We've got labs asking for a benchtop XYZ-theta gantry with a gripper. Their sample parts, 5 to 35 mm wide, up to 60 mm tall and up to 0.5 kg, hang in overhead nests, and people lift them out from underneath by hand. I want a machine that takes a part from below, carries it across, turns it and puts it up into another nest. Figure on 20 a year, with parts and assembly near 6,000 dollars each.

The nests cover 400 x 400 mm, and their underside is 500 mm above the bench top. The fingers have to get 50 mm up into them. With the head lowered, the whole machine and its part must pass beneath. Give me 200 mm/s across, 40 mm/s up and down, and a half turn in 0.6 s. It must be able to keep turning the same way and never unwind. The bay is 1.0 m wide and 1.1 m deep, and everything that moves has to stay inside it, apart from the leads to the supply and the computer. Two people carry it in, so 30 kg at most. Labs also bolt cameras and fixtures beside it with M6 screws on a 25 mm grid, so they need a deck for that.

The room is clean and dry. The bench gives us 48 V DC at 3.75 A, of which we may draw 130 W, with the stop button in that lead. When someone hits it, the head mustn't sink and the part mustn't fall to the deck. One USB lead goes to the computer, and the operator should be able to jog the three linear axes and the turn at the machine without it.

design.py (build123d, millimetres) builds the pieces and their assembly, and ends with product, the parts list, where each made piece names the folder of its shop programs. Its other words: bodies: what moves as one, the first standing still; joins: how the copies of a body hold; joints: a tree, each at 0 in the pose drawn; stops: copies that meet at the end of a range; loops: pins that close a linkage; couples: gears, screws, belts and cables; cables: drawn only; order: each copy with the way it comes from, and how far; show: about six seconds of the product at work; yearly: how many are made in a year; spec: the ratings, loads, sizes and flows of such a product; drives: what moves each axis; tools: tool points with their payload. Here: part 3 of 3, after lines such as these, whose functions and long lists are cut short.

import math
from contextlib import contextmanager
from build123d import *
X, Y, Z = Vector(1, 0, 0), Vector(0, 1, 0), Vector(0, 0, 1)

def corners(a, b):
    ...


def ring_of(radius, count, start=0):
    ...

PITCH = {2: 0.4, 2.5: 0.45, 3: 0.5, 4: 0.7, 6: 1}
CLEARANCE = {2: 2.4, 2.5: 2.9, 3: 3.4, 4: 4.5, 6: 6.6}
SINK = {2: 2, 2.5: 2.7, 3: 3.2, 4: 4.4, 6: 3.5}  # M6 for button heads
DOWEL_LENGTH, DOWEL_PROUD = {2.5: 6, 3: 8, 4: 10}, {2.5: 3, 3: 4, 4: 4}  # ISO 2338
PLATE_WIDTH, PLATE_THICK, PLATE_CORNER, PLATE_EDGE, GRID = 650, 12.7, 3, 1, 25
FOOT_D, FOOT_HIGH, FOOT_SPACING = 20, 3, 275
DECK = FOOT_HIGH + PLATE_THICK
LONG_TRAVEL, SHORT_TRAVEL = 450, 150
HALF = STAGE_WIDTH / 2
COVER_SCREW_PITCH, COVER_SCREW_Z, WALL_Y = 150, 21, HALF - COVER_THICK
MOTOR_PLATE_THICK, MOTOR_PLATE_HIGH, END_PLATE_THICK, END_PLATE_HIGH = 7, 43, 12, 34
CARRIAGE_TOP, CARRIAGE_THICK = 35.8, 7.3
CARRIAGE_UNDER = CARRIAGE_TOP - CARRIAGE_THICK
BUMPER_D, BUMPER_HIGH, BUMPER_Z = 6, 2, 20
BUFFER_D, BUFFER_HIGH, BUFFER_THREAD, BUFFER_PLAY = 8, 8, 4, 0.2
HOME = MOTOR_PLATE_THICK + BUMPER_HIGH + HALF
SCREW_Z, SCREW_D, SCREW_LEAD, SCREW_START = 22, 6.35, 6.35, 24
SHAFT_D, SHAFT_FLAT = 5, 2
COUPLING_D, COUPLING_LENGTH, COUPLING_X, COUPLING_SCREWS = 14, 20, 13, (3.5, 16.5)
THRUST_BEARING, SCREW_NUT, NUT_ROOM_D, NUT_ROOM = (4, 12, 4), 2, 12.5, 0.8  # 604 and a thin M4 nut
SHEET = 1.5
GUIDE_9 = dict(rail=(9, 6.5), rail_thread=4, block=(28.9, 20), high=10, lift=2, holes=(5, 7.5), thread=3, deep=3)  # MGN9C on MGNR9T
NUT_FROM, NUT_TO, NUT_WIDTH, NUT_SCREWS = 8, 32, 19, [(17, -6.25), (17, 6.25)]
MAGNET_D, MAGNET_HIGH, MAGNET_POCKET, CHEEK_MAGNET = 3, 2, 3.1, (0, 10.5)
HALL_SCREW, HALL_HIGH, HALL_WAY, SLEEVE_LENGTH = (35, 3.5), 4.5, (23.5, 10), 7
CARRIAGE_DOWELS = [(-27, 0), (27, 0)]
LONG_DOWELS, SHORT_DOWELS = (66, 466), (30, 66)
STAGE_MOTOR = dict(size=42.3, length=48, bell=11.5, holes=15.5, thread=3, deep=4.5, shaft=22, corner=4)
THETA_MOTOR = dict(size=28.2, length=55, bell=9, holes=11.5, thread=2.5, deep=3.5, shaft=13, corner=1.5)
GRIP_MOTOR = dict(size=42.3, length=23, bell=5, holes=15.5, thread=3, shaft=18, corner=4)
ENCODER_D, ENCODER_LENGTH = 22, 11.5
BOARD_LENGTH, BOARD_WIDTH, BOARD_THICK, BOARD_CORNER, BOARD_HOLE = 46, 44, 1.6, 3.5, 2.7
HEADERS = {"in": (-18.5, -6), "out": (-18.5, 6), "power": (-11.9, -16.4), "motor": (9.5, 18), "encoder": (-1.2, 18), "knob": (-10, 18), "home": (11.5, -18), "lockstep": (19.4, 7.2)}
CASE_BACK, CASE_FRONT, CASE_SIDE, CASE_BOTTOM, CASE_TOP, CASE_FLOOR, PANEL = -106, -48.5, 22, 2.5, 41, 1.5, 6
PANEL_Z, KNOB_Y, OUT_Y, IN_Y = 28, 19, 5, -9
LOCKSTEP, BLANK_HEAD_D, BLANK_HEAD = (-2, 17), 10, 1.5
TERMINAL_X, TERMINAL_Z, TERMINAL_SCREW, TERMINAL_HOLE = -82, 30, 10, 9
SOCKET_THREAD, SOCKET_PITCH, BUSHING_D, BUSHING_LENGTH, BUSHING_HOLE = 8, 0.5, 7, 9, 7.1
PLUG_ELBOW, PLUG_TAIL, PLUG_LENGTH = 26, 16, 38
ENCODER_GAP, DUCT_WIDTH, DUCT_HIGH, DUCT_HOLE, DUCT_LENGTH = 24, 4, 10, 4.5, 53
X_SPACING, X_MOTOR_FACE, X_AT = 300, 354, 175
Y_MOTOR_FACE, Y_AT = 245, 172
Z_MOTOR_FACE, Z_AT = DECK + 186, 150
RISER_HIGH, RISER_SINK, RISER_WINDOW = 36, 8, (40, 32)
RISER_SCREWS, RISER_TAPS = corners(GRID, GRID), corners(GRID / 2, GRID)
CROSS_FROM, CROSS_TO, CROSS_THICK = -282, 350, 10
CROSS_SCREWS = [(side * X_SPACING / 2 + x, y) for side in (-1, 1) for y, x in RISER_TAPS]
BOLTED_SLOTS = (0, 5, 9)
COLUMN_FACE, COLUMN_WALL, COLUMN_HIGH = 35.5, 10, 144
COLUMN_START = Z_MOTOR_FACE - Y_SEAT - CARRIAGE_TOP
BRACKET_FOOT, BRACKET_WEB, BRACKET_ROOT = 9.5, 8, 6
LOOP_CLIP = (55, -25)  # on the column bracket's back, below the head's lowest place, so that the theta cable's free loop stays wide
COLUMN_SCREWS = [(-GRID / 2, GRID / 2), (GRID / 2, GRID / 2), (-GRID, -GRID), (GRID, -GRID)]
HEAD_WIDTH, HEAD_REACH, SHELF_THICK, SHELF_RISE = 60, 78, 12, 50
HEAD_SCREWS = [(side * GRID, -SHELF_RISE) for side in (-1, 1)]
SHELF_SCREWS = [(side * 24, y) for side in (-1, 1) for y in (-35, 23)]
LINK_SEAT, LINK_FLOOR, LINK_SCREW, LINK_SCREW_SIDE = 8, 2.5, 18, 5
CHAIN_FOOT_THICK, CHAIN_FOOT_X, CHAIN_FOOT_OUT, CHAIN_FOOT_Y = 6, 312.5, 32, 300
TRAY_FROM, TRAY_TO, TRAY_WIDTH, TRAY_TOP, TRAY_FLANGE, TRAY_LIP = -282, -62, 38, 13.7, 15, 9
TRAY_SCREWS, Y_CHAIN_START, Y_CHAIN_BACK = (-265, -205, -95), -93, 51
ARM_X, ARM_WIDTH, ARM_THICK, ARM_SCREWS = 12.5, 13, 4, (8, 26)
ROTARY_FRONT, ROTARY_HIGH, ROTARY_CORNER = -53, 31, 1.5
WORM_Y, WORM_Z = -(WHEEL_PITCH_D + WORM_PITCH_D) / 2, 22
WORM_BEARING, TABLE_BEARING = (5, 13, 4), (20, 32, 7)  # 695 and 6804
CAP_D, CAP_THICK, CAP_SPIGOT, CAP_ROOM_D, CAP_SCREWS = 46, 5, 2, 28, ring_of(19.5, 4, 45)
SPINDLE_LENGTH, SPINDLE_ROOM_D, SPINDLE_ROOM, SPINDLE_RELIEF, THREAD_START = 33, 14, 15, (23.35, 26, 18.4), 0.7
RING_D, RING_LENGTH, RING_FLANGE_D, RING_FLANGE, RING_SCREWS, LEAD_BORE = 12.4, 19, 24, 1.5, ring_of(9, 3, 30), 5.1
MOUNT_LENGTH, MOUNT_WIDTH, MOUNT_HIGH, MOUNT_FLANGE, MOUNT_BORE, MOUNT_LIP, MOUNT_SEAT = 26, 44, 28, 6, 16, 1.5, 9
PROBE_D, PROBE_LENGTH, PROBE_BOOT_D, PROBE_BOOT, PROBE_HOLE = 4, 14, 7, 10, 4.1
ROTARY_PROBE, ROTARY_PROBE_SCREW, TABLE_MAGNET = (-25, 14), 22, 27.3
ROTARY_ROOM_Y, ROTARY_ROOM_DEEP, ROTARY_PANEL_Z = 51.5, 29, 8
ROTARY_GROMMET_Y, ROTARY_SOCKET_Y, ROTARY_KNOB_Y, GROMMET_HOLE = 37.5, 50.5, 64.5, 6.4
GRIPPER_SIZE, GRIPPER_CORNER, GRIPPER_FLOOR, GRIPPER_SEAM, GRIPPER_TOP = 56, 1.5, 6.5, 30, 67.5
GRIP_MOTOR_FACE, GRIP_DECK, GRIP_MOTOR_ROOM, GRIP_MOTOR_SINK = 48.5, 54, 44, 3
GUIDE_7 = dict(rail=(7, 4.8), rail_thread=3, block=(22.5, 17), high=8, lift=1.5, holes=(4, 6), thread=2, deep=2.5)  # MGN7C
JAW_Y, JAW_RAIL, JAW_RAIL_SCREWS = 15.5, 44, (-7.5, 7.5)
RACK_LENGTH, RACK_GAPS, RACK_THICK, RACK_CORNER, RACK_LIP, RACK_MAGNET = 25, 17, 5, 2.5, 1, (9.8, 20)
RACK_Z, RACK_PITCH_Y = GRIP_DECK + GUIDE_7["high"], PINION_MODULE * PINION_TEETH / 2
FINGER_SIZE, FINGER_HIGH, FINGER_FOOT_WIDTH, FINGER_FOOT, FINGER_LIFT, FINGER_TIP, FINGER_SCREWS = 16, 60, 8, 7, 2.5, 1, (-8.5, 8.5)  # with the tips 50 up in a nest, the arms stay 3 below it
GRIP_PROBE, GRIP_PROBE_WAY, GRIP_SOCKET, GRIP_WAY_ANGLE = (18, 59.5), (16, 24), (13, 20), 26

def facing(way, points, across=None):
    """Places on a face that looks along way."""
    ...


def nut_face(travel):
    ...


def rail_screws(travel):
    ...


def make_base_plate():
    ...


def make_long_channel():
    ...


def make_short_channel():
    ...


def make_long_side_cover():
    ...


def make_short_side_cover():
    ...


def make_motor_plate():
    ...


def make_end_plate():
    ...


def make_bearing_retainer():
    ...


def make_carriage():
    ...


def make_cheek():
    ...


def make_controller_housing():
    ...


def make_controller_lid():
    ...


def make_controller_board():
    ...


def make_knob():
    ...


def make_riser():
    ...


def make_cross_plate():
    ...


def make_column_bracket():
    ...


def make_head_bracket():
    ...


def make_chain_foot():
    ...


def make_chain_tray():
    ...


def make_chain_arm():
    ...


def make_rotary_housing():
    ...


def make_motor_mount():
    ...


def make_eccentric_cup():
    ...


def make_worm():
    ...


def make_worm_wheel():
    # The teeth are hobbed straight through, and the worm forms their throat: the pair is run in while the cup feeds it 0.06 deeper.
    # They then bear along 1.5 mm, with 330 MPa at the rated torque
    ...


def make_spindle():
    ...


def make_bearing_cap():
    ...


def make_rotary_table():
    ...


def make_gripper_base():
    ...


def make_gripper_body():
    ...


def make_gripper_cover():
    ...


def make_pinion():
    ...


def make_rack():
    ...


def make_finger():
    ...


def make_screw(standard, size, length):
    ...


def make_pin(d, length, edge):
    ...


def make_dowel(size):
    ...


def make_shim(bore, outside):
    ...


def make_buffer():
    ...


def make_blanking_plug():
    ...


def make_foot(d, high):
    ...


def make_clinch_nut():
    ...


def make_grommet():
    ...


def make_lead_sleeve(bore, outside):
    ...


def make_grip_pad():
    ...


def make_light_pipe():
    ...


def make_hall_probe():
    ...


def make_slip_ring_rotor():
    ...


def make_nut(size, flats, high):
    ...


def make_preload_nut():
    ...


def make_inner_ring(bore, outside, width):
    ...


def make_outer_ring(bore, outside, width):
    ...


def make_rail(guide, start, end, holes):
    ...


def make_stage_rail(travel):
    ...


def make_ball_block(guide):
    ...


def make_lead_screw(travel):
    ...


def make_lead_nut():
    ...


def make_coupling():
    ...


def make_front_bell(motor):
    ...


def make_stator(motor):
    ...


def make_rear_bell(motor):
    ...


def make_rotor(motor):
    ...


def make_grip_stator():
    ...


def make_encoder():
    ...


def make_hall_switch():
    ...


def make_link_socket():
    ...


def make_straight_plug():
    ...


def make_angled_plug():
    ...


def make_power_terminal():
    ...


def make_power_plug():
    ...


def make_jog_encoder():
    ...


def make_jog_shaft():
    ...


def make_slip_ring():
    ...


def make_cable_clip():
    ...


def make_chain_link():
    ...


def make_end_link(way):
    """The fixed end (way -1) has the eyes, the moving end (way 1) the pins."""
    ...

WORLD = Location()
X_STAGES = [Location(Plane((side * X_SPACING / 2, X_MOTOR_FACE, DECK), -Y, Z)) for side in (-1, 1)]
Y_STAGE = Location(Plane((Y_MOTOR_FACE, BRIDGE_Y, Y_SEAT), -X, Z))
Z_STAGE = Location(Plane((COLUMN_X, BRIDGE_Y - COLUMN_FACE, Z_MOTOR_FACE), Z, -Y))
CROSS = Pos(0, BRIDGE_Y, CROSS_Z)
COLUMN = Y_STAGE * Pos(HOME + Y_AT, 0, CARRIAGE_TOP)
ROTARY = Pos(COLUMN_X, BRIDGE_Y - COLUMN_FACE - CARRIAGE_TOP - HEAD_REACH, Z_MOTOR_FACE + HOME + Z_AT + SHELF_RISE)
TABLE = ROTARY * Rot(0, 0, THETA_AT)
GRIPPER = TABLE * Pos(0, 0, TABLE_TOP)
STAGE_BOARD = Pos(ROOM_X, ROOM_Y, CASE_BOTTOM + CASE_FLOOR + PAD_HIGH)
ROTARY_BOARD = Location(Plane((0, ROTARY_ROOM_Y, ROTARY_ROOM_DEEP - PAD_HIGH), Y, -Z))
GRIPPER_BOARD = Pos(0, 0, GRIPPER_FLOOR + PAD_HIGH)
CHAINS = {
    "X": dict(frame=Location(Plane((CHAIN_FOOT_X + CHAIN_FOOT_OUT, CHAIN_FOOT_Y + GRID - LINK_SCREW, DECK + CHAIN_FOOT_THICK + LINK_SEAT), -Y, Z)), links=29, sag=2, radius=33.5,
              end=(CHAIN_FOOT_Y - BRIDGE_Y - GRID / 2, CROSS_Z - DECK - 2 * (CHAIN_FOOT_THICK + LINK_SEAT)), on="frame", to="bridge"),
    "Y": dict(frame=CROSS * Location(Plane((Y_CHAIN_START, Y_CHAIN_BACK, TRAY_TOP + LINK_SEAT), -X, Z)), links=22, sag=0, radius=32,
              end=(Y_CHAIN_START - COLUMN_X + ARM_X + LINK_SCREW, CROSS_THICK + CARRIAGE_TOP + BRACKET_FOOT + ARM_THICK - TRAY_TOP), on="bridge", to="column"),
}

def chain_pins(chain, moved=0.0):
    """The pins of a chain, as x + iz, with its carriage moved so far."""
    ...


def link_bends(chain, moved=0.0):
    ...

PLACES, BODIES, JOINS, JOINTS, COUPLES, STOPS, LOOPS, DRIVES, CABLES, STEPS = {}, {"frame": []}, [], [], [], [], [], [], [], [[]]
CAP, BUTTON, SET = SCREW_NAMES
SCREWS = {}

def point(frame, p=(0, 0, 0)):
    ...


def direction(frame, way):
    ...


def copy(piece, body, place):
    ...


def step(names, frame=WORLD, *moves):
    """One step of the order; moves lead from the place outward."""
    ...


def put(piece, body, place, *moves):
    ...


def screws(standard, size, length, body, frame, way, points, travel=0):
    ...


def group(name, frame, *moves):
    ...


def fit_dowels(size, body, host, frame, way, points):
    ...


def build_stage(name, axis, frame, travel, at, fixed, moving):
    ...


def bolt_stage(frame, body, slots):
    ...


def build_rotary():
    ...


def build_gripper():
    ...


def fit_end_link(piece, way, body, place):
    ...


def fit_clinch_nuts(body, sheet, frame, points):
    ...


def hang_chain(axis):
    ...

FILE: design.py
def build_gantry():
    x_chain, y_chain = CHAINS.values()
    plate = put("Base plate", "frame", Pos(0, 0, FOOT_HIGH))
    for foot in step([copy("Rubber foot", "frame", Pos(i * FOOT_SPACING, j * FOOT_SPACING, FOOT_HIGH)) for i in (-1, 0, 1) for j in (-1, 0, 1)], WORLD, -Z * 10):
        JOINS.append([foot, plate, "glue"])
    for name, frame in zip(("left X", "right X"), X_STAGES):
        with group(f"{name} stage", frame, Z * 50):
            build_stage(name, "X", frame, LONG_TRAVEL, X_AT, "frame", "bridge")
        seated = frame * Pos(HOME + X_AT, 0, CARRIAGE_TOP)
        with group(f"{name} riser", seated, Z * 20):
            fit_dowels(4, "bridge", put("Riser", "bridge", seated), seated, Z, [(x, y, RISER_HIGH) for x, y in CARRIAGE_DOWELS])
        screws(CAP, 6, 35, "bridge", seated, Z, [(x, y, RISER_HIGH - RISER_SINK) for x, y in RISER_SCREWS])
    bolt_stage(X_STAGES[0], "frame", BOLTED_SLOTS)
    foot = Pos(CHAIN_FOOT_X, CHAIN_FOOT_Y, DECK)
    put("Chain foot", "frame", foot, Z * 20)
    screws(BUTTON, 6, 16, "frame", foot, Z, [(0, side * GRID / 2, CHAIN_FOOT_THICK) for side in (-1, 1)])
    fit_end_link("Fixed end link", -1, "frame", x_chain["frame"])
    with group("cross plate", WORLD, Z * 30):
        fit_dowels(4, "bridge", put("Cross plate", "bridge", CROSS), CROSS, Z, [(Y_MOTOR_FACE - x, 0, CROSS_THICK) for x in LONG_DOWELS])
        foot = CROSS * Pos(CHAIN_FOOT_X, GRID / 2, -CHAIN_FOOT_THICK)
        put("Chain foot", "bridge", foot, -Z * 20)
        screws(BUTTON, 6, 16, "bridge", foot, -Z, [(0, side * GRID / 2, 0) for side in (-1, 1)])
        fit_end_link("Moving end link", 1, "bridge", x_chain["frame"] * Pos(x_chain["end"][0], 0, x_chain["end"][1]) * Rot(0, 180, 0))
        with group("tray", WORLD, Y * 20):
            tray = put("Chain tray", "bridge", CROSS * Pos(0, HALF, TRAY_TOP))
            fit_clinch_nuts("bridge", tray, y_chain["frame"], [(-LINK_SCREW, side * LINK_SCREW_SIDE, -LINK_SEAT - SHEET) for side in (-1, 1)])
            fit_end_link("Fixed end link", -1, "bridge", y_chain["frame"])
        screws(BUTTON, 3, 8, "bridge", CROSS, Y, [(x, HALF + SHEET, CROSS_THICK / 2) for x in TRAY_SCREWS], 50)
    screws(BUTTON, 6, 16, "bridge", CROSS, Z, [(x, y, CROSS_THICK - SINK[6]) for x, y in CROSS_SCREWS])
    bolt_stage(X_STAGES[1], "frame", BOLTED_SLOTS)  # the bridge, run from end to end, has drawn this stage parallel
    with group("Y stage", Y_STAGE, Z * 50):
        build_stage("Y", "Y", Y_STAGE, LONG_TRAVEL, Y_AT, "bridge", "column")
    bolt_stage(Y_STAGE, "bridge", BOLTED_SLOTS)
    bracket = put("Column bracket", "column", COLUMN, Z * 20)
    screws(BUTTON, 6, 16, "column", COLUMN, Z, [(x, y, BRACKET_FOOT) for x, y in COLUMN_SCREWS])
    fit_dowels(4, "column", bracket, COLUMN, Y, [(0, COLUMN_FACE, COLUMN_START + x) for x in SHORT_DOWELS])
    arm = COLUMN * Pos(ARM_X, 0, BRACKET_FOOT)
    with group("chain arm", arm, Z * 20):
        put("Chain arm", "column", arm)
        fit_end_link("Moving end link", 1, "column", y_chain["frame"] * Pos(y_chain["end"][0], 0, y_chain["end"][1]) * Rot(0, 0, 180))
    screws(BUTTON, 3, 8, "column", arm, Z, [(0, -y, ARM_THICK) for y in ARM_SCREWS])
    with group("Z stage", Z_STAGE, Z * 50):
        build_stage("Z", "Z", Z_STAGE, SHORT_TRAVEL, Z_AT, "column", "head")
    bolt_stage(Z_STAGE, "column", [0])
    with group("head", WORLD, -Y * 20):
        build_rotary()
        put("Head bracket", "head", ROTARY, -Z * 20)
        screws(CAP, 4, 16, "head", ROTARY, -Z, [(x, y, SINK[4] - SHELF_THICK) for x, y in SHELF_SCREWS])
    screws(CAP, 6, 16, "head", ROTARY, -Y, [(x, HEAD_REACH - BRACKET_FOOT, z) for x, z in HEAD_SCREWS])
    build_gripper()
    for axis in CHAINS:
        hang_chain(axis)


def lead(d, *points):
    """A cable through (body, frame, point, heading)."""
    CABLES.append({"d": d, "finish": "black rubber", "through": [[body, point(frame, p), direction(frame, Vector(way).normalized())] for body, frame, p, way in points]})


def lead_to_board(d, body, frame, board, header, *points):
    lead(d, *[(body, frame, p, way) for p, way in points], (body, frame * board, (*HEADERS[header], BOARD_THICK), -Z))


def plug_in(body, frame, socket, out, tail=None, piece=None):
    """Screws a cable's plug on, and gives the cable's first and last point there."""
    place = frame * facing(out, [socket], tail)[0]
    put(piece or ("Angled plug" if tail else "Straight plug"), body, place, Z * 15)
    end, way = ((PLUG_TAIL, 0, PLUG_ELBOW), X) if tail else ((0, 0, PLUG_LENGTH), Z)
    return (body, place, end, way), (body, place, end, -way)


def clip_on(body, host, frame, at, out, along):
    place = frame * facing(out, [at], along)[0]
    JOINS.append([put("Cable clip", body, place, Z * 15), host, "glue"])
    return body, place, (0, 0, 4), X


def through_chain(axis):
    chain = CHAINS[axis]
    pins = chain_pins(chain)
    links = [(f"{axis} chain {k}", chain["frame"], ((a + b).real / 2, 0, (a + b).imag / 2), ((b - a).real, 0, (b - a).imag)) for k, (a, b) in enumerate(zip(pins, pins[1:]), 1)]
    return [*[(chain["on"], chain["frame"], (-x, 0, 0), X) for x in (30, 10)], *links, *[(chain["to"], chain["frame"], (pins[-1].real - x, 0, pins[-1].imag), -X) for x in (10, 30)]]

def wire_gantry():
    left, right = X_STAGES
    inside, side = CASE_BACK + PANEL, HEAD_WIDTH / 2
    for frame, body in ((left, "frame"), (right, "frame"), (Y_STAGE, "bridge"), (Z_STAGE, "column")):
        home = (body, frame, STAGE_BOARD)
        lead_to_board(2.5, *home, "motor", ((-STAGE_MOTOR["length"], 7, 37), -X), ((-62, 15, 34), (-5, 7, -5)))
        lead_to_board(1.5, *home, "encoder", ((-STAGE_MOTOR["length"] - ENCODER_LENGTH, 6, 26), -X))
        lead_to_board(1.5, *home, "knob", ((inside + 5, KNOB_Y, PANEL_Z), X))
        lead_to_board(2, *home, "in", ((inside, IN_Y, PANEL_Z), X))
        lead_to_board(2, *home, "out", ((inside, OUT_Y, PANEL_Z), X))
        lead_to_board(2, *home, "power", ((TERMINAL_X, PANEL - CASE_SIDE, TERMINAL_Z), Y))
        lead_to_board(1.5, *home, "home", ((HALL_SCREW[0] - 3.5, HALL_SCREW[1], 9), -X), ((16, 4, 8), -X), ((9.5, 10, 8), Y), ((10.8, 19, 9), Y), ((MOTOR_PLATE_THICK, *HALL_WAY), -X), ((-52, *HALL_WAY), -X), ((-58, 17, 14), (-1, -2, 1)), ((-65, 0, 19), -Y))
    into, out = (CASE_BACK, IN_Y, PANEL_Z), (CASE_BACK, OUT_Y, PANEL_Z)
    terminal = left * Location(Plane((TERMINAL_X, -CASE_SIDE, TERMINAL_Z), X, -Y))
    JOINS.append([put("Power plug", "frame", terminal, Z * 15), "Power terminal-1", "press"])  # it is plugged in, held by its contacts and pulled out by hand
    lead(4, ("frame", terminal, (0, 0, 18), Z), ("frame", left, (-150, -70, 2 - DECK), -X), ("frame", left, (-190, -70, 2 - DECK), -X))  # to the supply
    lead(4.5, plug_in("frame", left, into, -X, -Y)[0], ("frame", left, (-190, -50, 2.25 - DECK), -X))  # to the computer
    lead(4.5, plug_in("frame", left, out, -X, Y)[0], ("frame", WORLD, (0, X_MOTOR_FACE + 135, DECK + 30), X), plug_in("frame", right, into, -X, -Y)[1])
    for frame in X_STAGES:
        lead_to_board(1.5, "frame", frame, STAGE_BOARD, "lockstep", ((inside, *LOCKSTEP), (2, 0, 1)), ((-75, 4, 22), X))
    ends = [plug_in("frame", frame, (CASE_BACK, *LOCKSTEP), -X, tail, "Lockstep plug") for frame, tail in ((left, Y), (right, -Y))]
    lead(4.5, ends[0][0], ("frame", WORLD, (0, X_MOTOR_FACE + 135, DECK + 10), X), ends[1][1])
    # Each cable in a chain has one straight plug, which is threaded through the links.
    lead(4.5, plug_in("frame", right, out, -X)[0], ("frame", right, (-190, 80, 18), Y), ("frame", right, (-110, 194.5, 14), X), *through_chain("X"),
         ("bridge", CROSS, (362, 72, -10), X), ("bridge", CROSS, (378, 42, -2), -Y), plug_in("bridge", Y_STAGE, into, -X, -Z)[1])
    clips = [clip_on("bridge", "Long side cover-6", Y_STAGE, (x, -HALF, COVER_SCREW_Z), -Y, X) for x in (70, 240)]
    lead(4.5, plug_in("bridge", Y_STAGE, out, -X)[0], ("bridge", CROSS, (440, 30, 22), (0, 1, -0.5)), ("bridge", CROSS, (380, 58, 8), -X), *clips, *through_chain("Y"),
         ("column", COLUMN, (-40, -20, 20), Y), ("column", COLUMN, (-40, 25, 20), Y), ("column", Z_STAGE, (-75, -42, 22), -X), ("column", Z_STAGE, (-110, -43, PANEL_Z), -X), plug_in("column", Z_STAGE, into, -X, -Y)[1])
    lead(4.5, plug_in("column", Z_STAGE, out, -X, Z)[0], ("column", Z_STAGE, (-108, -8, 58), (1, -1, 0)), ("column", Z_STAGE, (-60, -32, 40), (3, -1, -1)), ("column", Z_STAGE, (0, -44, 8), (2, 0, -1)),
         ("column", Z_STAGE, (26, -38, -10), (2, 1, -1)), clip_on("column", "Column bracket-1", Z_STAGE, (*LOOP_CLIP, -COLUMN_WALL), -Z, X), ("column", Z_STAGE, (160, -40, -3), (3, -2, 1)),
         plug_in("head", ROTARY, (side, ROTARY_SOCKET_Y, ROTARY_PANEL_Z), X, -Z)[1])
    theta, tail = ("head", ROTARY, ROTARY_BOARD), side + MOUNT_LENGTH + THETA_MOTOR["length"]
    for header, start, shift in (("motor", (tail - 5, WORM_Y + THETA_MOTOR["size"] / 2, WORM_Z - 6), -1), ("encoder", (tail + 5, WORM_Y + ENCODER_D / 2, WORM_Z), 1)):
        lead_to_board(2, *theta, header, (start, Y), *[((x, ROTARY_GROMMET_Y + shift, ROTARY_PANEL_Z), -X) for x in (side + 15, side - PANEL - 2)])
    lead_to_board(2, *theta, "in", ((side - PANEL, ROTARY_SOCKET_Y, ROTARY_PANEL_Z), -X))
    lead_to_board(1.5, *theta, "knob", ((side - PANEL - 3, ROTARY_KNOB_Y - 4.75, ROTARY_PANEL_Z + 3), -Y))
    lead_to_board(2, *theta, "out", ((0, 4, -8), Y), ((1, 26, -8), Y), ((2, 34, 1), Z))
    lead_to_board(1.5, *theta, "home", ((*ROTARY_PROBE, ROTARY_HIGH - PROBE_LENGTH - PROBE_BOOT), -Z), ((*ROTARY_PROBE, -2), -Z), ((-18, ROTARY_PROBE[1], -8.5), X), ((-2, 25, -8.5), Y), ((-2, 36, -8), Y), ((-3, 43, 1), (0, 1, 2)))
    grip, wall = ("gripper", GRIPPER, GRIPPER_BOARD), GRIPPER_SIZE / 2
    way = (*ring_of(1, 1, GRIP_WAY_ANGLE)[0], 0)
    lead(2, ("gripper", TABLE, (0, 0, RING_LENGTH + 7 - CAP_THICK), Z), ("gripper", TABLE, (0, 0, SPINDLE_LENGTH), Z), *[("gripper", GRIPPER, (r * way[0], r * way[1], 3.3), way) for r in (7.5, 34)],
         ("gripper", GRIPPER, (64, 14, 4.5), X), ("gripper", GRIPPER, (73, 13, 12.5), Z), plug_in("gripper", GRIPPER, (wall, *GRIP_SOCKET), X, piece="Wired plug")[1])
    rear = GRIP_MOTOR_FACE - GRIP_MOTOR["length"]
    lead_to_board(2, *grip, "motor", ((HEADERS["motor"][0] - 1, 17, rear), -Z))
    lead_to_board(1.5, *grip, "encoder", ((0, ENCODER_D / 2, rear - 4), Y))
    lead_to_board(2, *grip, "in", ((wall - PANEL, *GRIP_SOCKET), -X), ((0, 14, 23), -X), ((-14, 4, 23), (-1, -3, 0)))
    lead_to_board(1.5, *grip, "home", ((wall - 5 + PROBE_LENGTH + PROBE_BOOT, *GRIP_PROBE), X), ((51, 27, 50), (-1, 1, -3)),
                  *[((GRIP_PROBE_WAY[0], y, GRIP_PROBE_WAY[1]), -Y) for y in (wall + 4, 0)])


def work_cycle(stations):
    """Moves through (X, Y, Z, theta, grip, seconds); the chains roll with their carriages."""
    show, last, rest = [], (0, 0, 0, 0, 0), {axis: link_bends(chain) for axis, chain in CHAINS.items()}
    for *goal, seconds in stations:
        count = max(1, math.ceil(max(abs(goal[k] - last[k]) for k in (0, 1)) / 10))
        for n in range(1, count + 1):
            move = {axis: round(a + (b - a) * n / count, 3) for axis, a, b in zip(("X", "Y", "Z", "theta", "grip"), last, goal)}
            for axis, chain in CHAINS.items():
                bends = zip(link_bends(chain, move[axis]), rest[axis])
                move.update({f"{axis} chain {k}": round(now - drawn, 3) for k, (now, drawn) in enumerate(bends, 1)})
            show.append({"move": move, "seconds": round(seconds / count, 3), "steady": count > 1})
        last = goal
    return show


build_gantry()
wire_gantry()


def copies(piece, shape):
    return [place * shape for place in PLACES[piece]]


if __name__ == "__main__":
    assembly = Compound(children=[
        *copies("Base plate", make_base_plate()),  # Base plate
        *copies("Long channel", make_long_channel()),  # Long channel
        *copies("Short channel", make_short_channel()),  # Short channel
        *copies("Long side cover", make_long_side_cover()),  # Long side cover
        *copies("Short side cover", make_short_side_cover()),  # Short side cover
        *copies("Motor plate", make_motor_plate()),  # Motor plate
        *copies("End plate", make_end_plate()),  # End plate
        *copies("Bearing retainer", make_bearing_retainer()),  # Bearing retainer
        *copies("Carriage", make_carriage()),  # Carriage
        *copies("Cheek", make_cheek()),  # Cheek
        *copies("Controller housing", make_controller_housing()),  # Controller housing
        *copies("Controller lid", make_controller_lid()),  # Controller lid
        *copies("Controller board", make_controller_board()),  # Controller board
        *copies("Knob", make_knob()),  # Knob
        *copies("Riser", make_riser()),  # Riser
        *copies("Cross plate", make_cross_plate()),  # Cross plate
        *copies("Column bracket", make_column_bracket()),  # Column bracket
        *copies("Head bracket", make_head_bracket()),  # Head bracket
        *copies("Chain foot", make_chain_foot()),  # Chain foot
        *copies("Chain tray", make_chain_tray()),  # Chain tray
        *copies("Chain arm", make_chain_arm()),  # Chain arm
        *copies("Rotary housing", make_rotary_housing()),  # Rotary housing
        *copies("Motor mount", make_motor_mount()),  # Motor mount
        *copies("Eccentric cup", make_eccentric_cup()),  # Eccentric cup
        *copies("Worm", make_worm()),  # Worm
        *copies("Worm wheel", make_worm_wheel()),  # Worm wheel
        *copies("Spindle", make_spindle()),  # Spindle
        *copies("Bearing cap", make_bearing_cap()),  # Bearing cap
        *copies("Rotary table", make_rotary_table()),  # Rotary table
        *copies("Gripper base", make_gripper_base()),  # Gripper base
        *copies("Gripper body", make_gripper_body()),  # Gripper body
        *copies("Gripper cover", make_gripper_cover()),  # Gripper cover
        *copies("Pinion", make_pinion()),  # Pinion
        *copies("Rack", make_rack()),  # Rack
        *copies("Finger", make_finger()),  # Finger
        *copies("Stage motor stator", make_stator(STAGE_MOTOR)),  # Stage motor stator
        *copies("Stage motor front bell", make_front_bell(STAGE_MOTOR)),  # Stage motor front bell
        *copies("Stage motor rear bell", make_rear_bell(STAGE_MOTOR)),  # Stage motor rear bell
        *copies("Stage motor rotor", make_rotor(STAGE_MOTOR)),  # Stage motor rotor
        *copies("Stage motor encoder", make_encoder()),  # Stage motor encoder
        *copies("Theta motor stator", make_stator(THETA_MOTOR)),  # Theta motor stator
        *copies("Theta motor front bell", make_front_bell(THETA_MOTOR)),  # Theta motor front bell
        *copies("Theta motor rear bell", make_rear_bell(THETA_MOTOR)),  # Theta motor rear bell
        *copies("Theta motor rotor", make_rotor(THETA_MOTOR)),  # Theta motor rotor
        *copies("Theta motor encoder", make_encoder()),  # Theta motor encoder
        *copies("Grip motor stator", make_grip_stator()),  # Grip motor stator
        *copies("Grip motor rotor", make_rotor(GRIP_MOTOR)),  # Grip motor rotor
        *copies("Grip motor encoder", make_encoder()),  # Grip motor encoder
        *copies("Long rail", make_stage_rail(LONG_TRAVEL)),  # Long rail
        *copies("Short rail", make_stage_rail(SHORT_TRAVEL)),  # Short rail
        *copies("Ball block", make_ball_block(GUIDE_9)),  # Ball block
        *copies("Jaw rail", make_rail(GUIDE_7, -JAW_RAIL / 2, JAW_RAIL / 2, JAW_RAIL_SCREWS)),  # Jaw rail
        *copies("Jaw block", make_ball_block(GUIDE_7)),  # Jaw block
        *copies("Long lead screw", make_lead_screw(LONG_TRAVEL)),  # Long lead screw
        *copies("Short lead screw", make_lead_screw(SHORT_TRAVEL)),  # Short lead screw
        *copies("Lead nut", make_lead_nut()),  # Lead nut
        *copies("Fine lead nut", make_lead_nut()),  # Fine lead nut
        *copies("Coupling", make_coupling()),  # Coupling
        *copies("Bearing 604 inner ring", make_inner_ring(*THRUST_BEARING)),  # Bearing 604 inner ring
        *copies("Bearing 604 outer ring", make_outer_ring(*THRUST_BEARING)),  # Bearing 604 outer ring
        *copies("Bearing 695 inner ring", make_inner_ring(*WORM_BEARING)),  # Bearing 695 inner ring
        *copies("Bearing 695 outer ring", make_outer_ring(*WORM_BEARING)),  # Bearing 695 outer ring
        *copies("Bearing 6804 inner ring", make_inner_ring(*TABLE_BEARING)),  # Bearing 6804 inner ring
        *copies("Bearing 6804 outer ring", make_outer_ring(*TABLE_BEARING)),  # Bearing 6804 outer ring
        *copies("Shim 604", make_shim(10, THRUST_BEARING[1])),  # Shim 604
        *copies("Shim 6804", make_shim(CAP_ROOM_D, TABLE_BEARING[1])),  # Shim 6804
        *copies("Preload nut", make_preload_nut()),  # Preload nut
        *copies("Slip ring", make_slip_ring()),  # Slip ring
        *copies("Slip ring rotor", make_slip_ring_rotor()),  # Slip ring rotor
        *copies("Hall switch", make_hall_switch()),  # Hall switch
        *copies("Hall probe", make_hall_probe()),  # Hall probe
        *copies("Home magnet", make_pin(MAGNET_D, MAGNET_HIGH, 0.15)),  # Home magnet
        *copies("Jog encoder", make_jog_encoder()),  # Jog encoder
        *copies("Jog encoder shaft", make_jog_shaft()),  # Jog encoder shaft
        *copies("Panel nut", make_nut(BUSHING_D, 9, 2)),  # Panel nut
        *copies("Link socket", make_link_socket()),  # Link socket
        *copies("Lockstep socket", make_link_socket()),  # Lockstep socket
        *copies("Blanking plug", make_blanking_plug()),  # Blanking plug
        *copies("Power terminal", make_power_terminal()),  # Power terminal
        *copies("Light pipe", make_light_pipe()),  # Light pipe
        *copies("Grommet", make_grommet()),  # Grommet
        *copies("Angled plug", make_angled_plug()),  # Angled plug
        *copies("Straight plug", make_straight_plug()),  # Straight plug
        *copies("Wired plug", make_straight_plug()),  # Wired plug
        *copies("Lockstep plug", make_angled_plug()),  # Lockstep plug
        *copies("Lead sleeve", make_lead_sleeve(2, CLEARANCE[3])),  # Lead sleeve
        *copies("Duct sleeve", make_lead_sleeve(3, DUCT_HOLE)),  # Duct sleeve
        *copies("Grip pad", make_grip_pad()),  # Grip pad
        *copies("Power plug", make_power_plug()),  # Power plug
        *copies("Cable clip", make_cable_clip()),  # Cable clip
        *copies("Chain link", make_chain_link()),  # Chain link
        *copies("Fixed end link", make_end_link(-1)),  # Fixed end link
        *copies("Moving end link", make_end_link(1)),  # Moving end link
        *copies("Rubber foot", make_foot(FOOT_D, FOOT_HIGH)),  # Rubber foot
        *copies("Bumper", make_foot(BUMPER_D, BUMPER_HIGH)),  # Bumper
        *copies("Buffer", make_buffer()),  # Buffer
        *copies("Dowel 2.5x6", make_dowel(2.5)),  # Dowel 2.5x6
        *copies("Dowel 3x8", make_dowel(3)),  # Dowel 3x8
        *copies("Dowel 4x10", make_dowel(4)),  # Dowel 4x10
        *copies("Nut M4", make_nut(4, 7, SCREW_NUT)),  # Nut M4
        *copies("Clinch nut M3", make_clinch_nut()),  # Clinch nut M3
        *copies("Set screw M3x3", make_screw(SET, 3, 3)),  # Set screw M3x3
        *copies("Set screw M3x4", make_screw(SET, 3, 4)),  # Set screw M3x4
        *copies("Set screw M4x6", make_screw(SET, 4, 6)),  # Set screw M4x6
        *copies("Cap screw M2x5", make_screw(CAP, 2, 5)),  # Cap screw M2x5
        *copies("Cap screw M2.5x6", make_screw(CAP, 2.5, 6)),  # Cap screw M2.5x6
        *copies("Cap screw M2.5x8", make_screw(CAP, 2.5, 8)),  # Cap screw M2.5x8
        *copies("Cap screw M2.5x10", make_screw(CAP, 2.5, 10)),  # Cap screw M2.5x10
        *copies("Cap screw M2.5x12", make_screw(CAP, 2.5, 12)),  # Cap screw M2.5x12
        *copies("Cap screw M2.5x20", make_screw(CAP, 2.5, 20)),  # Cap screw M2.5x20
        *copies("Cap screw M3x6", make_screw(CAP, 3, 6)),  # Cap screw M3x6
        *copies("Cap screw M3x8", make_screw(CAP, 3, 8)),  # Cap screw M3x8
        *copies("Cap screw M3x10", make_screw(CAP, 3, 10)),  # Cap screw M3x10
        *copies("Cap screw M3x12", make_screw(CAP, 3, 12)),  # Cap screw M3x12
        *copies("Cap screw M3x16", make_screw(CAP, 3, 16)),  # Cap screw M3x16
        *copies("Cap screw M3x25", make_screw(CAP, 3, 25)),  # Cap screw M3x25
        *copies("Cap screw M4x16", make_screw(CAP, 4, 16)),  # Cap screw M4x16
        *copies("Cap screw M6x16", make_screw(CAP, 6, 16)),  # Cap screw M6x16
        *copies("Cap screw M6x35", make_screw(CAP, 6, 35)),  # Cap screw M6x35
        *copies("Button screw M2.5x5", make_screw(BUTTON, 2.5, 5)),  # Button screw M2.5x5
        *copies("Button screw M2.5x6", make_screw(BUTTON, 2.5, 6)),  # Button screw M2.5x6
        *copies("Button screw M2.5x10", make_screw(BUTTON, 2.5, 10)),  # Button screw M2.5x10
        *copies("Button screw M3x6", make_screw(BUTTON, 3, 6)),  # Button screw M3x6
        *copies("Button screw M3x8", make_screw(BUTTON, 3, 8)),  # Button screw M3x8
        *copies("Button screw M4x8", make_screw(BUTTON, 4, 8)),  # Button screw M4x8
        *copies("Cap screw M3x45", make_screw(CAP, 3, 45)),  # Cap screw M3x45
        *copies("Button screw M6x12", make_screw(BUTTON, 6, 12)),  # Button screw M6x12
        *copies("Button screw M6x16", make_screw(BUTTON, 6, 16)),  # Button screw M6x16
    ])


def made(folder, material="aluminium 6061-T6", finish="black anodised", **more):
    return {"folder": folder, "material": material, "finish": finish, **more}


def bought(name, material, finish, grams, threads=()):
    return {"bought": name, "material": material, "finish": finish, "grams": grams, **({"threads": list(threads)} if threads else {})}


def thread(d, start, end, male=False, pitch=None):
    return {"male": male, "d": d, "pitch": pitch or PITCH[d], "from": list(start), "to": list(end)}


def rail_threads(guide, holes):
    return [thread(guide["rail_thread"], (x, 0, 0), (x, 0, guide["rail"][1])) for x in holes]


def block_threads(guide):
    return [thread(guide["thread"], (x, y, guide["high"]), (x, y, guide["high"] - guide["deep"])) for x, y in corners(*guide["holes"])]


def screw_thread(travel):
    return [thread(4, (0, 0, nut_face(travel) - 1.5), (0, 0, nut_face(travel) + SCREW_NUT + 0.5), male=True)]


def nut_threads():
    return [thread(3, (x, y, CARRIAGE_UNDER), (x, y, 2 * SCREW_Z - CARRIAGE_UNDER)) for x, y in NUT_SCREWS]


def motor_pieces(name, motor, unit, grams):
    holes = [thread(motor["thread"], (x, y, 0), (x, y, -motor["deep"])) for x, y in corners(motor["holes"], motor["holes"])]
    return {f"{name} stator": bought(unit, "steel", "black paint", round(0.58 * grams)), f"{name} rotor": bought(unit, "steel", "stainless steel", round(0.2 * grams)),
            f"{name} front bell": bought(unit, "aluminium", "aluminium", round(0.11 * grams), holes), f"{name} rear bell": bought(unit, "aluminium", "aluminium", round(0.11 * grams)),
            f"{name} encoder": bought(unit, "PC", "black plastic", 6)}


STAGE_GUIDE = "MGN9C miniature linear ball guide with two blocks, rail of the tapped kind (MGNR9T, M4 from below at 20 pitch), cut to length"
JAW_GUIDE = "MGN7C miniature linear ball guide, rail cut to length and tapped M3 from below"
LEAD_SCREW = "rolled lead screw, 6.35 dia, 6.35 lead, PTFE coated, ends machined, with slotted anti-backlash nut"
FINE_SCREW = "rolled lead screw, 6.35 dia, 1.27 lead, self-locking, ends machined, with slotted anti-backlash nut"
GRIP_STEPPER = "NEMA 17 stepper motor, 23 long, 0.17 N m, 1 A, with 500-line encoder"
JOG_ENCODER = "9 mm rotary encoder with detents, M7 bushing"
SLIP_RING = "capsule slip ring, 12.4 dia, 6 circuits, 2 A, gold contacts"
SHEET_ALLOY = "aluminium 5052-H32"
BRIGHT_SCREWS = ("Cap screw M6x16", "Set screw M4x6", "Button screw M2.5x5")  # of the head bracket, the eccentric cup and the side covers
PANEL_THREAD = thread(SOCKET_THREAD, (0, 0, 0), (0, 0, -PANEL), True, SOCKET_PITCH)
SOCKET_THREADS, PLUG_THREADS = [PANEL_THREAD, thread(SOCKET_THREAD, (0, 0, 3), (0, 0, 9), True, 1)], [thread(SOCKET_THREAD, (0, 0, 3), (0, 0, 10), pitch=1)]

product = {
    "name": "XYZ-theta gantry robot with parallel gripper",
    "yearly": 20,
    "pieces": {
        "Base plate": made("base_plate"),
        "Long channel": made("long_channel", "aluminium 6063-T6"),
        "Short channel": made("short_channel", "aluminium 6063-T6"),
        "Long side cover": made("long_side_cover", SHEET_ALLOY),
        "Short side cover": made("short_side_cover", SHEET_ALLOY),
        "Motor plate": made("motor_plate"),
        "End plate": made("end_plate"),
        "Bearing retainer": made("bearing_retainer", "stainless steel 304", "stainless steel"),
        "Carriage": made("carriage"),
        "Cheek": made("cheek"),
        "Controller housing": made("controller_housing"),
        "Controller lid": made("controller_lid", SHEET_ALLOY),
        "Controller board": made("controller_board", "FR4", "green plastic"),
        "Knob": made("knob"),
        "Riser": made("riser"),
        "Cross plate": made("cross_plate"),
        "Column bracket": made("column_bracket"),
        "Head bracket": made("head_bracket"),
        "Chain foot": made("chain_foot"),
        "Chain tray": made("chain_tray", SHEET_ALLOY),
        "Chain arm": made("chain_arm"),
        "Rotary housing": made("rotary_housing"),
        "Motor mount": made("motor_mount"),
        "Eccentric cup": made("eccentric_cup", "stainless steel 303", "stainless steel"),
        "Worm": made("worm", "case-hardening steel 16MnCr5", "steel"),
        "Worm wheel": made("worm_wheel", "phosphor bronze", "bronze"),
        "Spindle": made("spindle", "stainless steel 303", "stainless steel", threads=[thread(20, (0, 0, SPINDLE_RELIEF[1]), (0, 0, SPINDLE_LENGTH), True, 1)]),
        "Bearing cap": made("bearing_cap"),
        "Rotary table": made("rotary_table"),
        "Gripper base": made("gripper_base"),
        "Gripper body": made("gripper_body"),
        "Gripper cover": made("gripper_cover", SHEET_ALLOY),
        "Pinion": made("pinion", "stainless steel 303", "stainless steel"),
        "Rack": made("rack", "brass C360", "brass"),
        "Finger": made("finger", finish="aluminium"),
        **motor_pieces("Stage motor", STAGE_MOTOR, "NEMA 17 stepper motor, 48 long, 0.4 N m, 1.2 A, with 500-line encoder", 360),
        **motor_pieces("Theta motor", THETA_MOTOR, "NEMA 11 stepper motor, 55 long, 0.18 N m, 1.5 A, with 500-line encoder", 200),
        "Grip motor stator": bought(GRIP_STEPPER, "steel", "black paint", 115),
        "Grip motor rotor": bought(GRIP_STEPPER, "steel", "stainless steel", 30),
        "Grip motor encoder": bought(GRIP_STEPPER, "PC", "black plastic", 6),
        "Long rail": bought(STAGE_GUIDE, "steel", "blackened steel", 197, rail_threads(GUIDE_9, rail_screws(LONG_TRAVEL))),
        "Short rail": bought(STAGE_GUIDE, "steel", "blackened steel", 83, rail_threads(GUIDE_9, rail_screws(SHORT_TRAVEL))),
        "Ball block": bought(STAGE_GUIDE, "steel", "steel", 16, block_threads(GUIDE_9)),
        "Jaw rail": bought(JAW_GUIDE, "steel", "steel", 10, rail_threads(GUIDE_7, JAW_RAIL_SCREWS)),
        "Jaw block": bought(JAW_GUIDE, "steel", "steel", 10, block_threads(GUIDE_7)),
        "Long lead screw": bought(LEAD_SCREW, "stainless steel 303", "blackened steel", 105, screw_thread(LONG_TRAVEL)),
        "Short lead screw": bought(FINE_SCREW, "stainless steel 303", "blackened steel", 43, screw_thread(SHORT_TRAVEL)),
        "Lead nut": bought(LEAD_SCREW, "acetal (POM)", "black plastic", 8, nut_threads()),
        "Fine lead nut": bought(FINE_SCREW, "acetal (POM)", "black plastic", 8, nut_threads()),
        "Coupling": bought("slit beam coupling 14 x 20, bores 5 and 5", "aluminium", "aluminium", 7, [thread(3, (COUPLING_D / 2, 0, z), (SHAFT_D / 2, 0, z)) for z in COUPLING_SCREWS]),
        **{f"Bearing {size} {ring} ring": {"bought": f"BEARING {size}"} for size in (695, 6804) for ring in ("inner", "outer")},
        **{f"Bearing 604 {ring} ring": bought("ball bearing 604-2Z, 4 x 12 x 4", "steel", "steel", grams) for ring, grams in (("inner", 0.6), ("outer", 1.6))},
        "Shim 604": bought("shim ring 10 x 12 x 0.1", "steel", "steel", 0.03),
        "Shim 6804": bought("shim ring 28 x 32 x 0.1", "steel", "steel", 0.15),
        "Preload nut": bought("KM4 lock nut M20 x 1, DIN 981", "steel", "steel", 19, [thread(20, (0, 0, 0), (0, 0, 6), pitch=1)]),
        "Slip ring": bought(SLIP_RING, "PC", "black plastic", 7),
        "Slip ring rotor": bought(SLIP_RING, "PC", "black plastic", 2),
        "Hall switch": bought("Hall switch in a block case, 3.3 V, with lead", "PA6", "black plastic", 1),
        "Hall probe": bought("Hall sensor in a 4 mm barrel, 3.3 V, with lead", "stainless steel 303", "black plastic", 3),
        "Home magnet": {"bought": "MAGNET 3x2"},
        "Jog encoder": bought(JOG_ENCODER, "zinc", "zinc steel", 3, [thread(BUSHING_D, (0, 0, 0), (0, 0, BUSHING_LENGTH), True, 0.75)]),
        "Jog encoder shaft": bought(JOG_ENCODER, "aluminium", "aluminium", 1),
        "Panel nut": bought("panel nut M7 x 0.75", "steel", "blackened steel", 0.5, [thread(BUSHING_D, (0, 0, 0), (0, 0, 2), pitch=0.75)]),
        "Link socket": bought("M8 four-pin panel connector, 4 A, with leads", "brass C360", "chrome", 5, SOCKET_THREADS),
        "Lockstep socket": bought("M8 five-pin B-coded panel connector, with leads", "brass C360", "chrome", 5, SOCKET_THREADS),
        "Blanking plug": bought("blanking screw M8 x 0.5", "brass C360", "blackened steel", 2, [PANEL_THREAD]),
        "Power terminal": bought("two-pin panel power connector, 5 mm pitch, 12 A", "PA6", "grey plastic", 3),
        "Light pipe": bought("press-in light pipe, 3 dia", "PC", "clear", 0.3),
        "Grommet": bought("cable grommet for a 6.4 hole", "rubber", "black rubber", 0.4),
        "Angled plug": bought("M8 four-pin moulded cable plug, angled", "PA6", "black plastic", 9, PLUG_THREADS),
        "Straight plug": bought("M8 four-pin moulded cable plug, straight", "PA6", "black plastic", 8, PLUG_THREADS),
        "Wired plug": bought("M8 four-pin field-wired cable plug, straight", "PA6", "black plastic", 8, PLUG_THREADS),
        "Lockstep plug": bought("M8 five-pin B-coded moulded cable plug, angled", "PA6", "black plastic", 9, PLUG_THREADS),
        "Lead sleeve": bought("rubber cable sleeve, 2 bore, 7 long", "rubber", "black rubber", 0.1),
        "Duct sleeve": bought("rubber cable sleeve, 3 bore, 7 long", "rubber", "black rubber", 0.1),
        "Grip pad": bought("self-adhesive rubber grip pad, 13 x 20 x 0.8", "rubber NBR", "grey rubber", 0.3),
        "Power plug": bought("two-pin screw terminal plug of the 48 V supply, 5 mm pitch", "PA6", "grey plastic", 4),
        "Cable clip": bought("self-adhesive cable clip", "PA6", "black plastic", 0.5),
        "Chain link": bought("drag chain link, pitch 20, 20 inside, R28", "PA6-GF30", "black plastic", 3),
        "Fixed end link": bought("drag chain end bracket with eyes, 20 inside", "PA6-GF30", "black plastic", 4),
        "Moving end link": bought("drag chain end bracket with pins, pivoting, 20 inside", "PA6-GF30", "black plastic", 4),
        "Rubber foot": {"bought": "FOOT 20x3"},
        "Bumper": {"bought": "FOOT 6x2"},
        "Buffer": bought("rubber buffer 8 x 8 with an M3 steel insert", "rubber", "black rubber", 1, [thread(3, (0, 0, 0), (0, 0, BUFFER_THREAD))]),
        **{f"Dowel {size}x{length}": {"bought": f"ISO2338 {size}x{length}"} for size, length in DOWEL_LENGTH.items()},
        "Nut M4": {"bought": "ISO4035 M4", "finish": "stainless steel"},
        "Clinch nut M3": {"bought": "CLINCH M3"},
        **{piece: {"bought": f"{standard} M{size}x{length}", **({"finish": "stainless steel"} if piece in BRIGHT_SCREWS else {})} for piece, (standard, size, length) in SCREWS.items()},
    },
    "bodies": BODIES,
    # All screws and nuts take medium thread locker; only the preload nut's is listed
    # Bearing rings without a join are slip fits, held by a nut, retainer, cup or cap. Worm, racks and guides are greased.
    "joins": JOINS,
    "joints": JOINTS,
    "stops": STOPS,
    "loops": LOOPS,
    "couples": COUPLES,
    # The Z screw locks itself, and holds head and payload without power.
    "drives": DRIVES,
    "tools": [{"on": "Finger-1", "at": point(GRIPPER, (0, 0, RACK_Z + RACK_THICK + FINGER_HIGH - FINGER_SIZE / 2)), "payload_kg": 0.5}],
    # 48 V, 3.75 A: from the bench supply, through a latching stop button that cuts all six drives, to the left X stage's power plug
    #   Link cables (M8, 4 A: 48 V, return, two RS-232 lines) carry it on: left X, right X, X chain, Y, Y chain, Z, free loop, theta, slip ring (two 2 A rings a pole), gripper.
    #   The computer's USB-to-serial lead goes to the left X stage's first link socket. The return earths the chassis at each board's screws.
    #   F2 (4 A) fuses the bus at its inlet, and F1 (2 A) each board. Each board's brake chopper Q1 holds the rail at 54 V, under its capacitor's 63 V and its bridges' 100 V.
    # 12 V, 1 A: from U4 (100 V in at most) on each board, for the gate drivers U10 to U13 and for U1.
    # 3.3 V, 2 A: from U1, for the controller U2, its oscillator U5, the transceiver U3, the current amplifiers U20 and U21, the encoder, the Hall sensor and the knob.
    # Each stepper (1.5 A a phase at most) has the two full bridges of its own board (Q10 to Q13, Q20 to Q23), on the "motor" lead; U2 chops them to the current in R20 and R21.
    # The left X board steps both X motors through the "lockstep" leads and cable (step, direction, fault, two returns). The right one follows, and watches its encoder
    #   and Hall switch; a lag or fault on either side stops both.
    # Encoders, Hall sensors and knobs reach U2 on the "encoder", "home" and "knob" leads. There is no brake and no fan.
    # The indicators of the theta and gripper boards have no window, and serve the bench test only.
    "cables": CABLES,
    "order": STEPS[0],
    # Shows the axes without nests. Beneath real ones X and Y may only move with the head right down, at Z -150: at -80 the fingertips stand at 527, 27 up in the nests.
    "show": work_cycle([
        (-X_AT, -Y_AT, -80, 45, 8, 1.7),  # open, and go under the part
        (-X_AT, -Y_AT, -60, 45, 8, 0.5),
        (-X_AT, -Y_AT, -60, 45, -8, 0.3),  # grip it
        (-X_AT, -Y_AT, -80, 45, -8, 0.5),  # draw it down
        (LONG_TRAVEL - X_AT, LONG_TRAVEL - Y_AT, -Z_AT, 225, -8, 1.9),  # carry it across and turn it
        (LONG_TRAVEL - X_AT, LONG_TRAVEL - Y_AT, -130, 225, -8, 0.5),
        (LONG_TRAVEL - X_AT, LONG_TRAVEL - Y_AT, -130, 225, 8, 0.3),  # let go
        (LONG_TRAVEL - X_AT, LONG_TRAVEL - Y_AT, -Z_AT, 225, 8, 0.5),
        (0, 0, -80, 360, 0, 1.5),
    ]),
    "spec": {"grams": 26000, "volts": 48, "watts": 130, "mates": [["Base plate-1", "M6"]]},
}
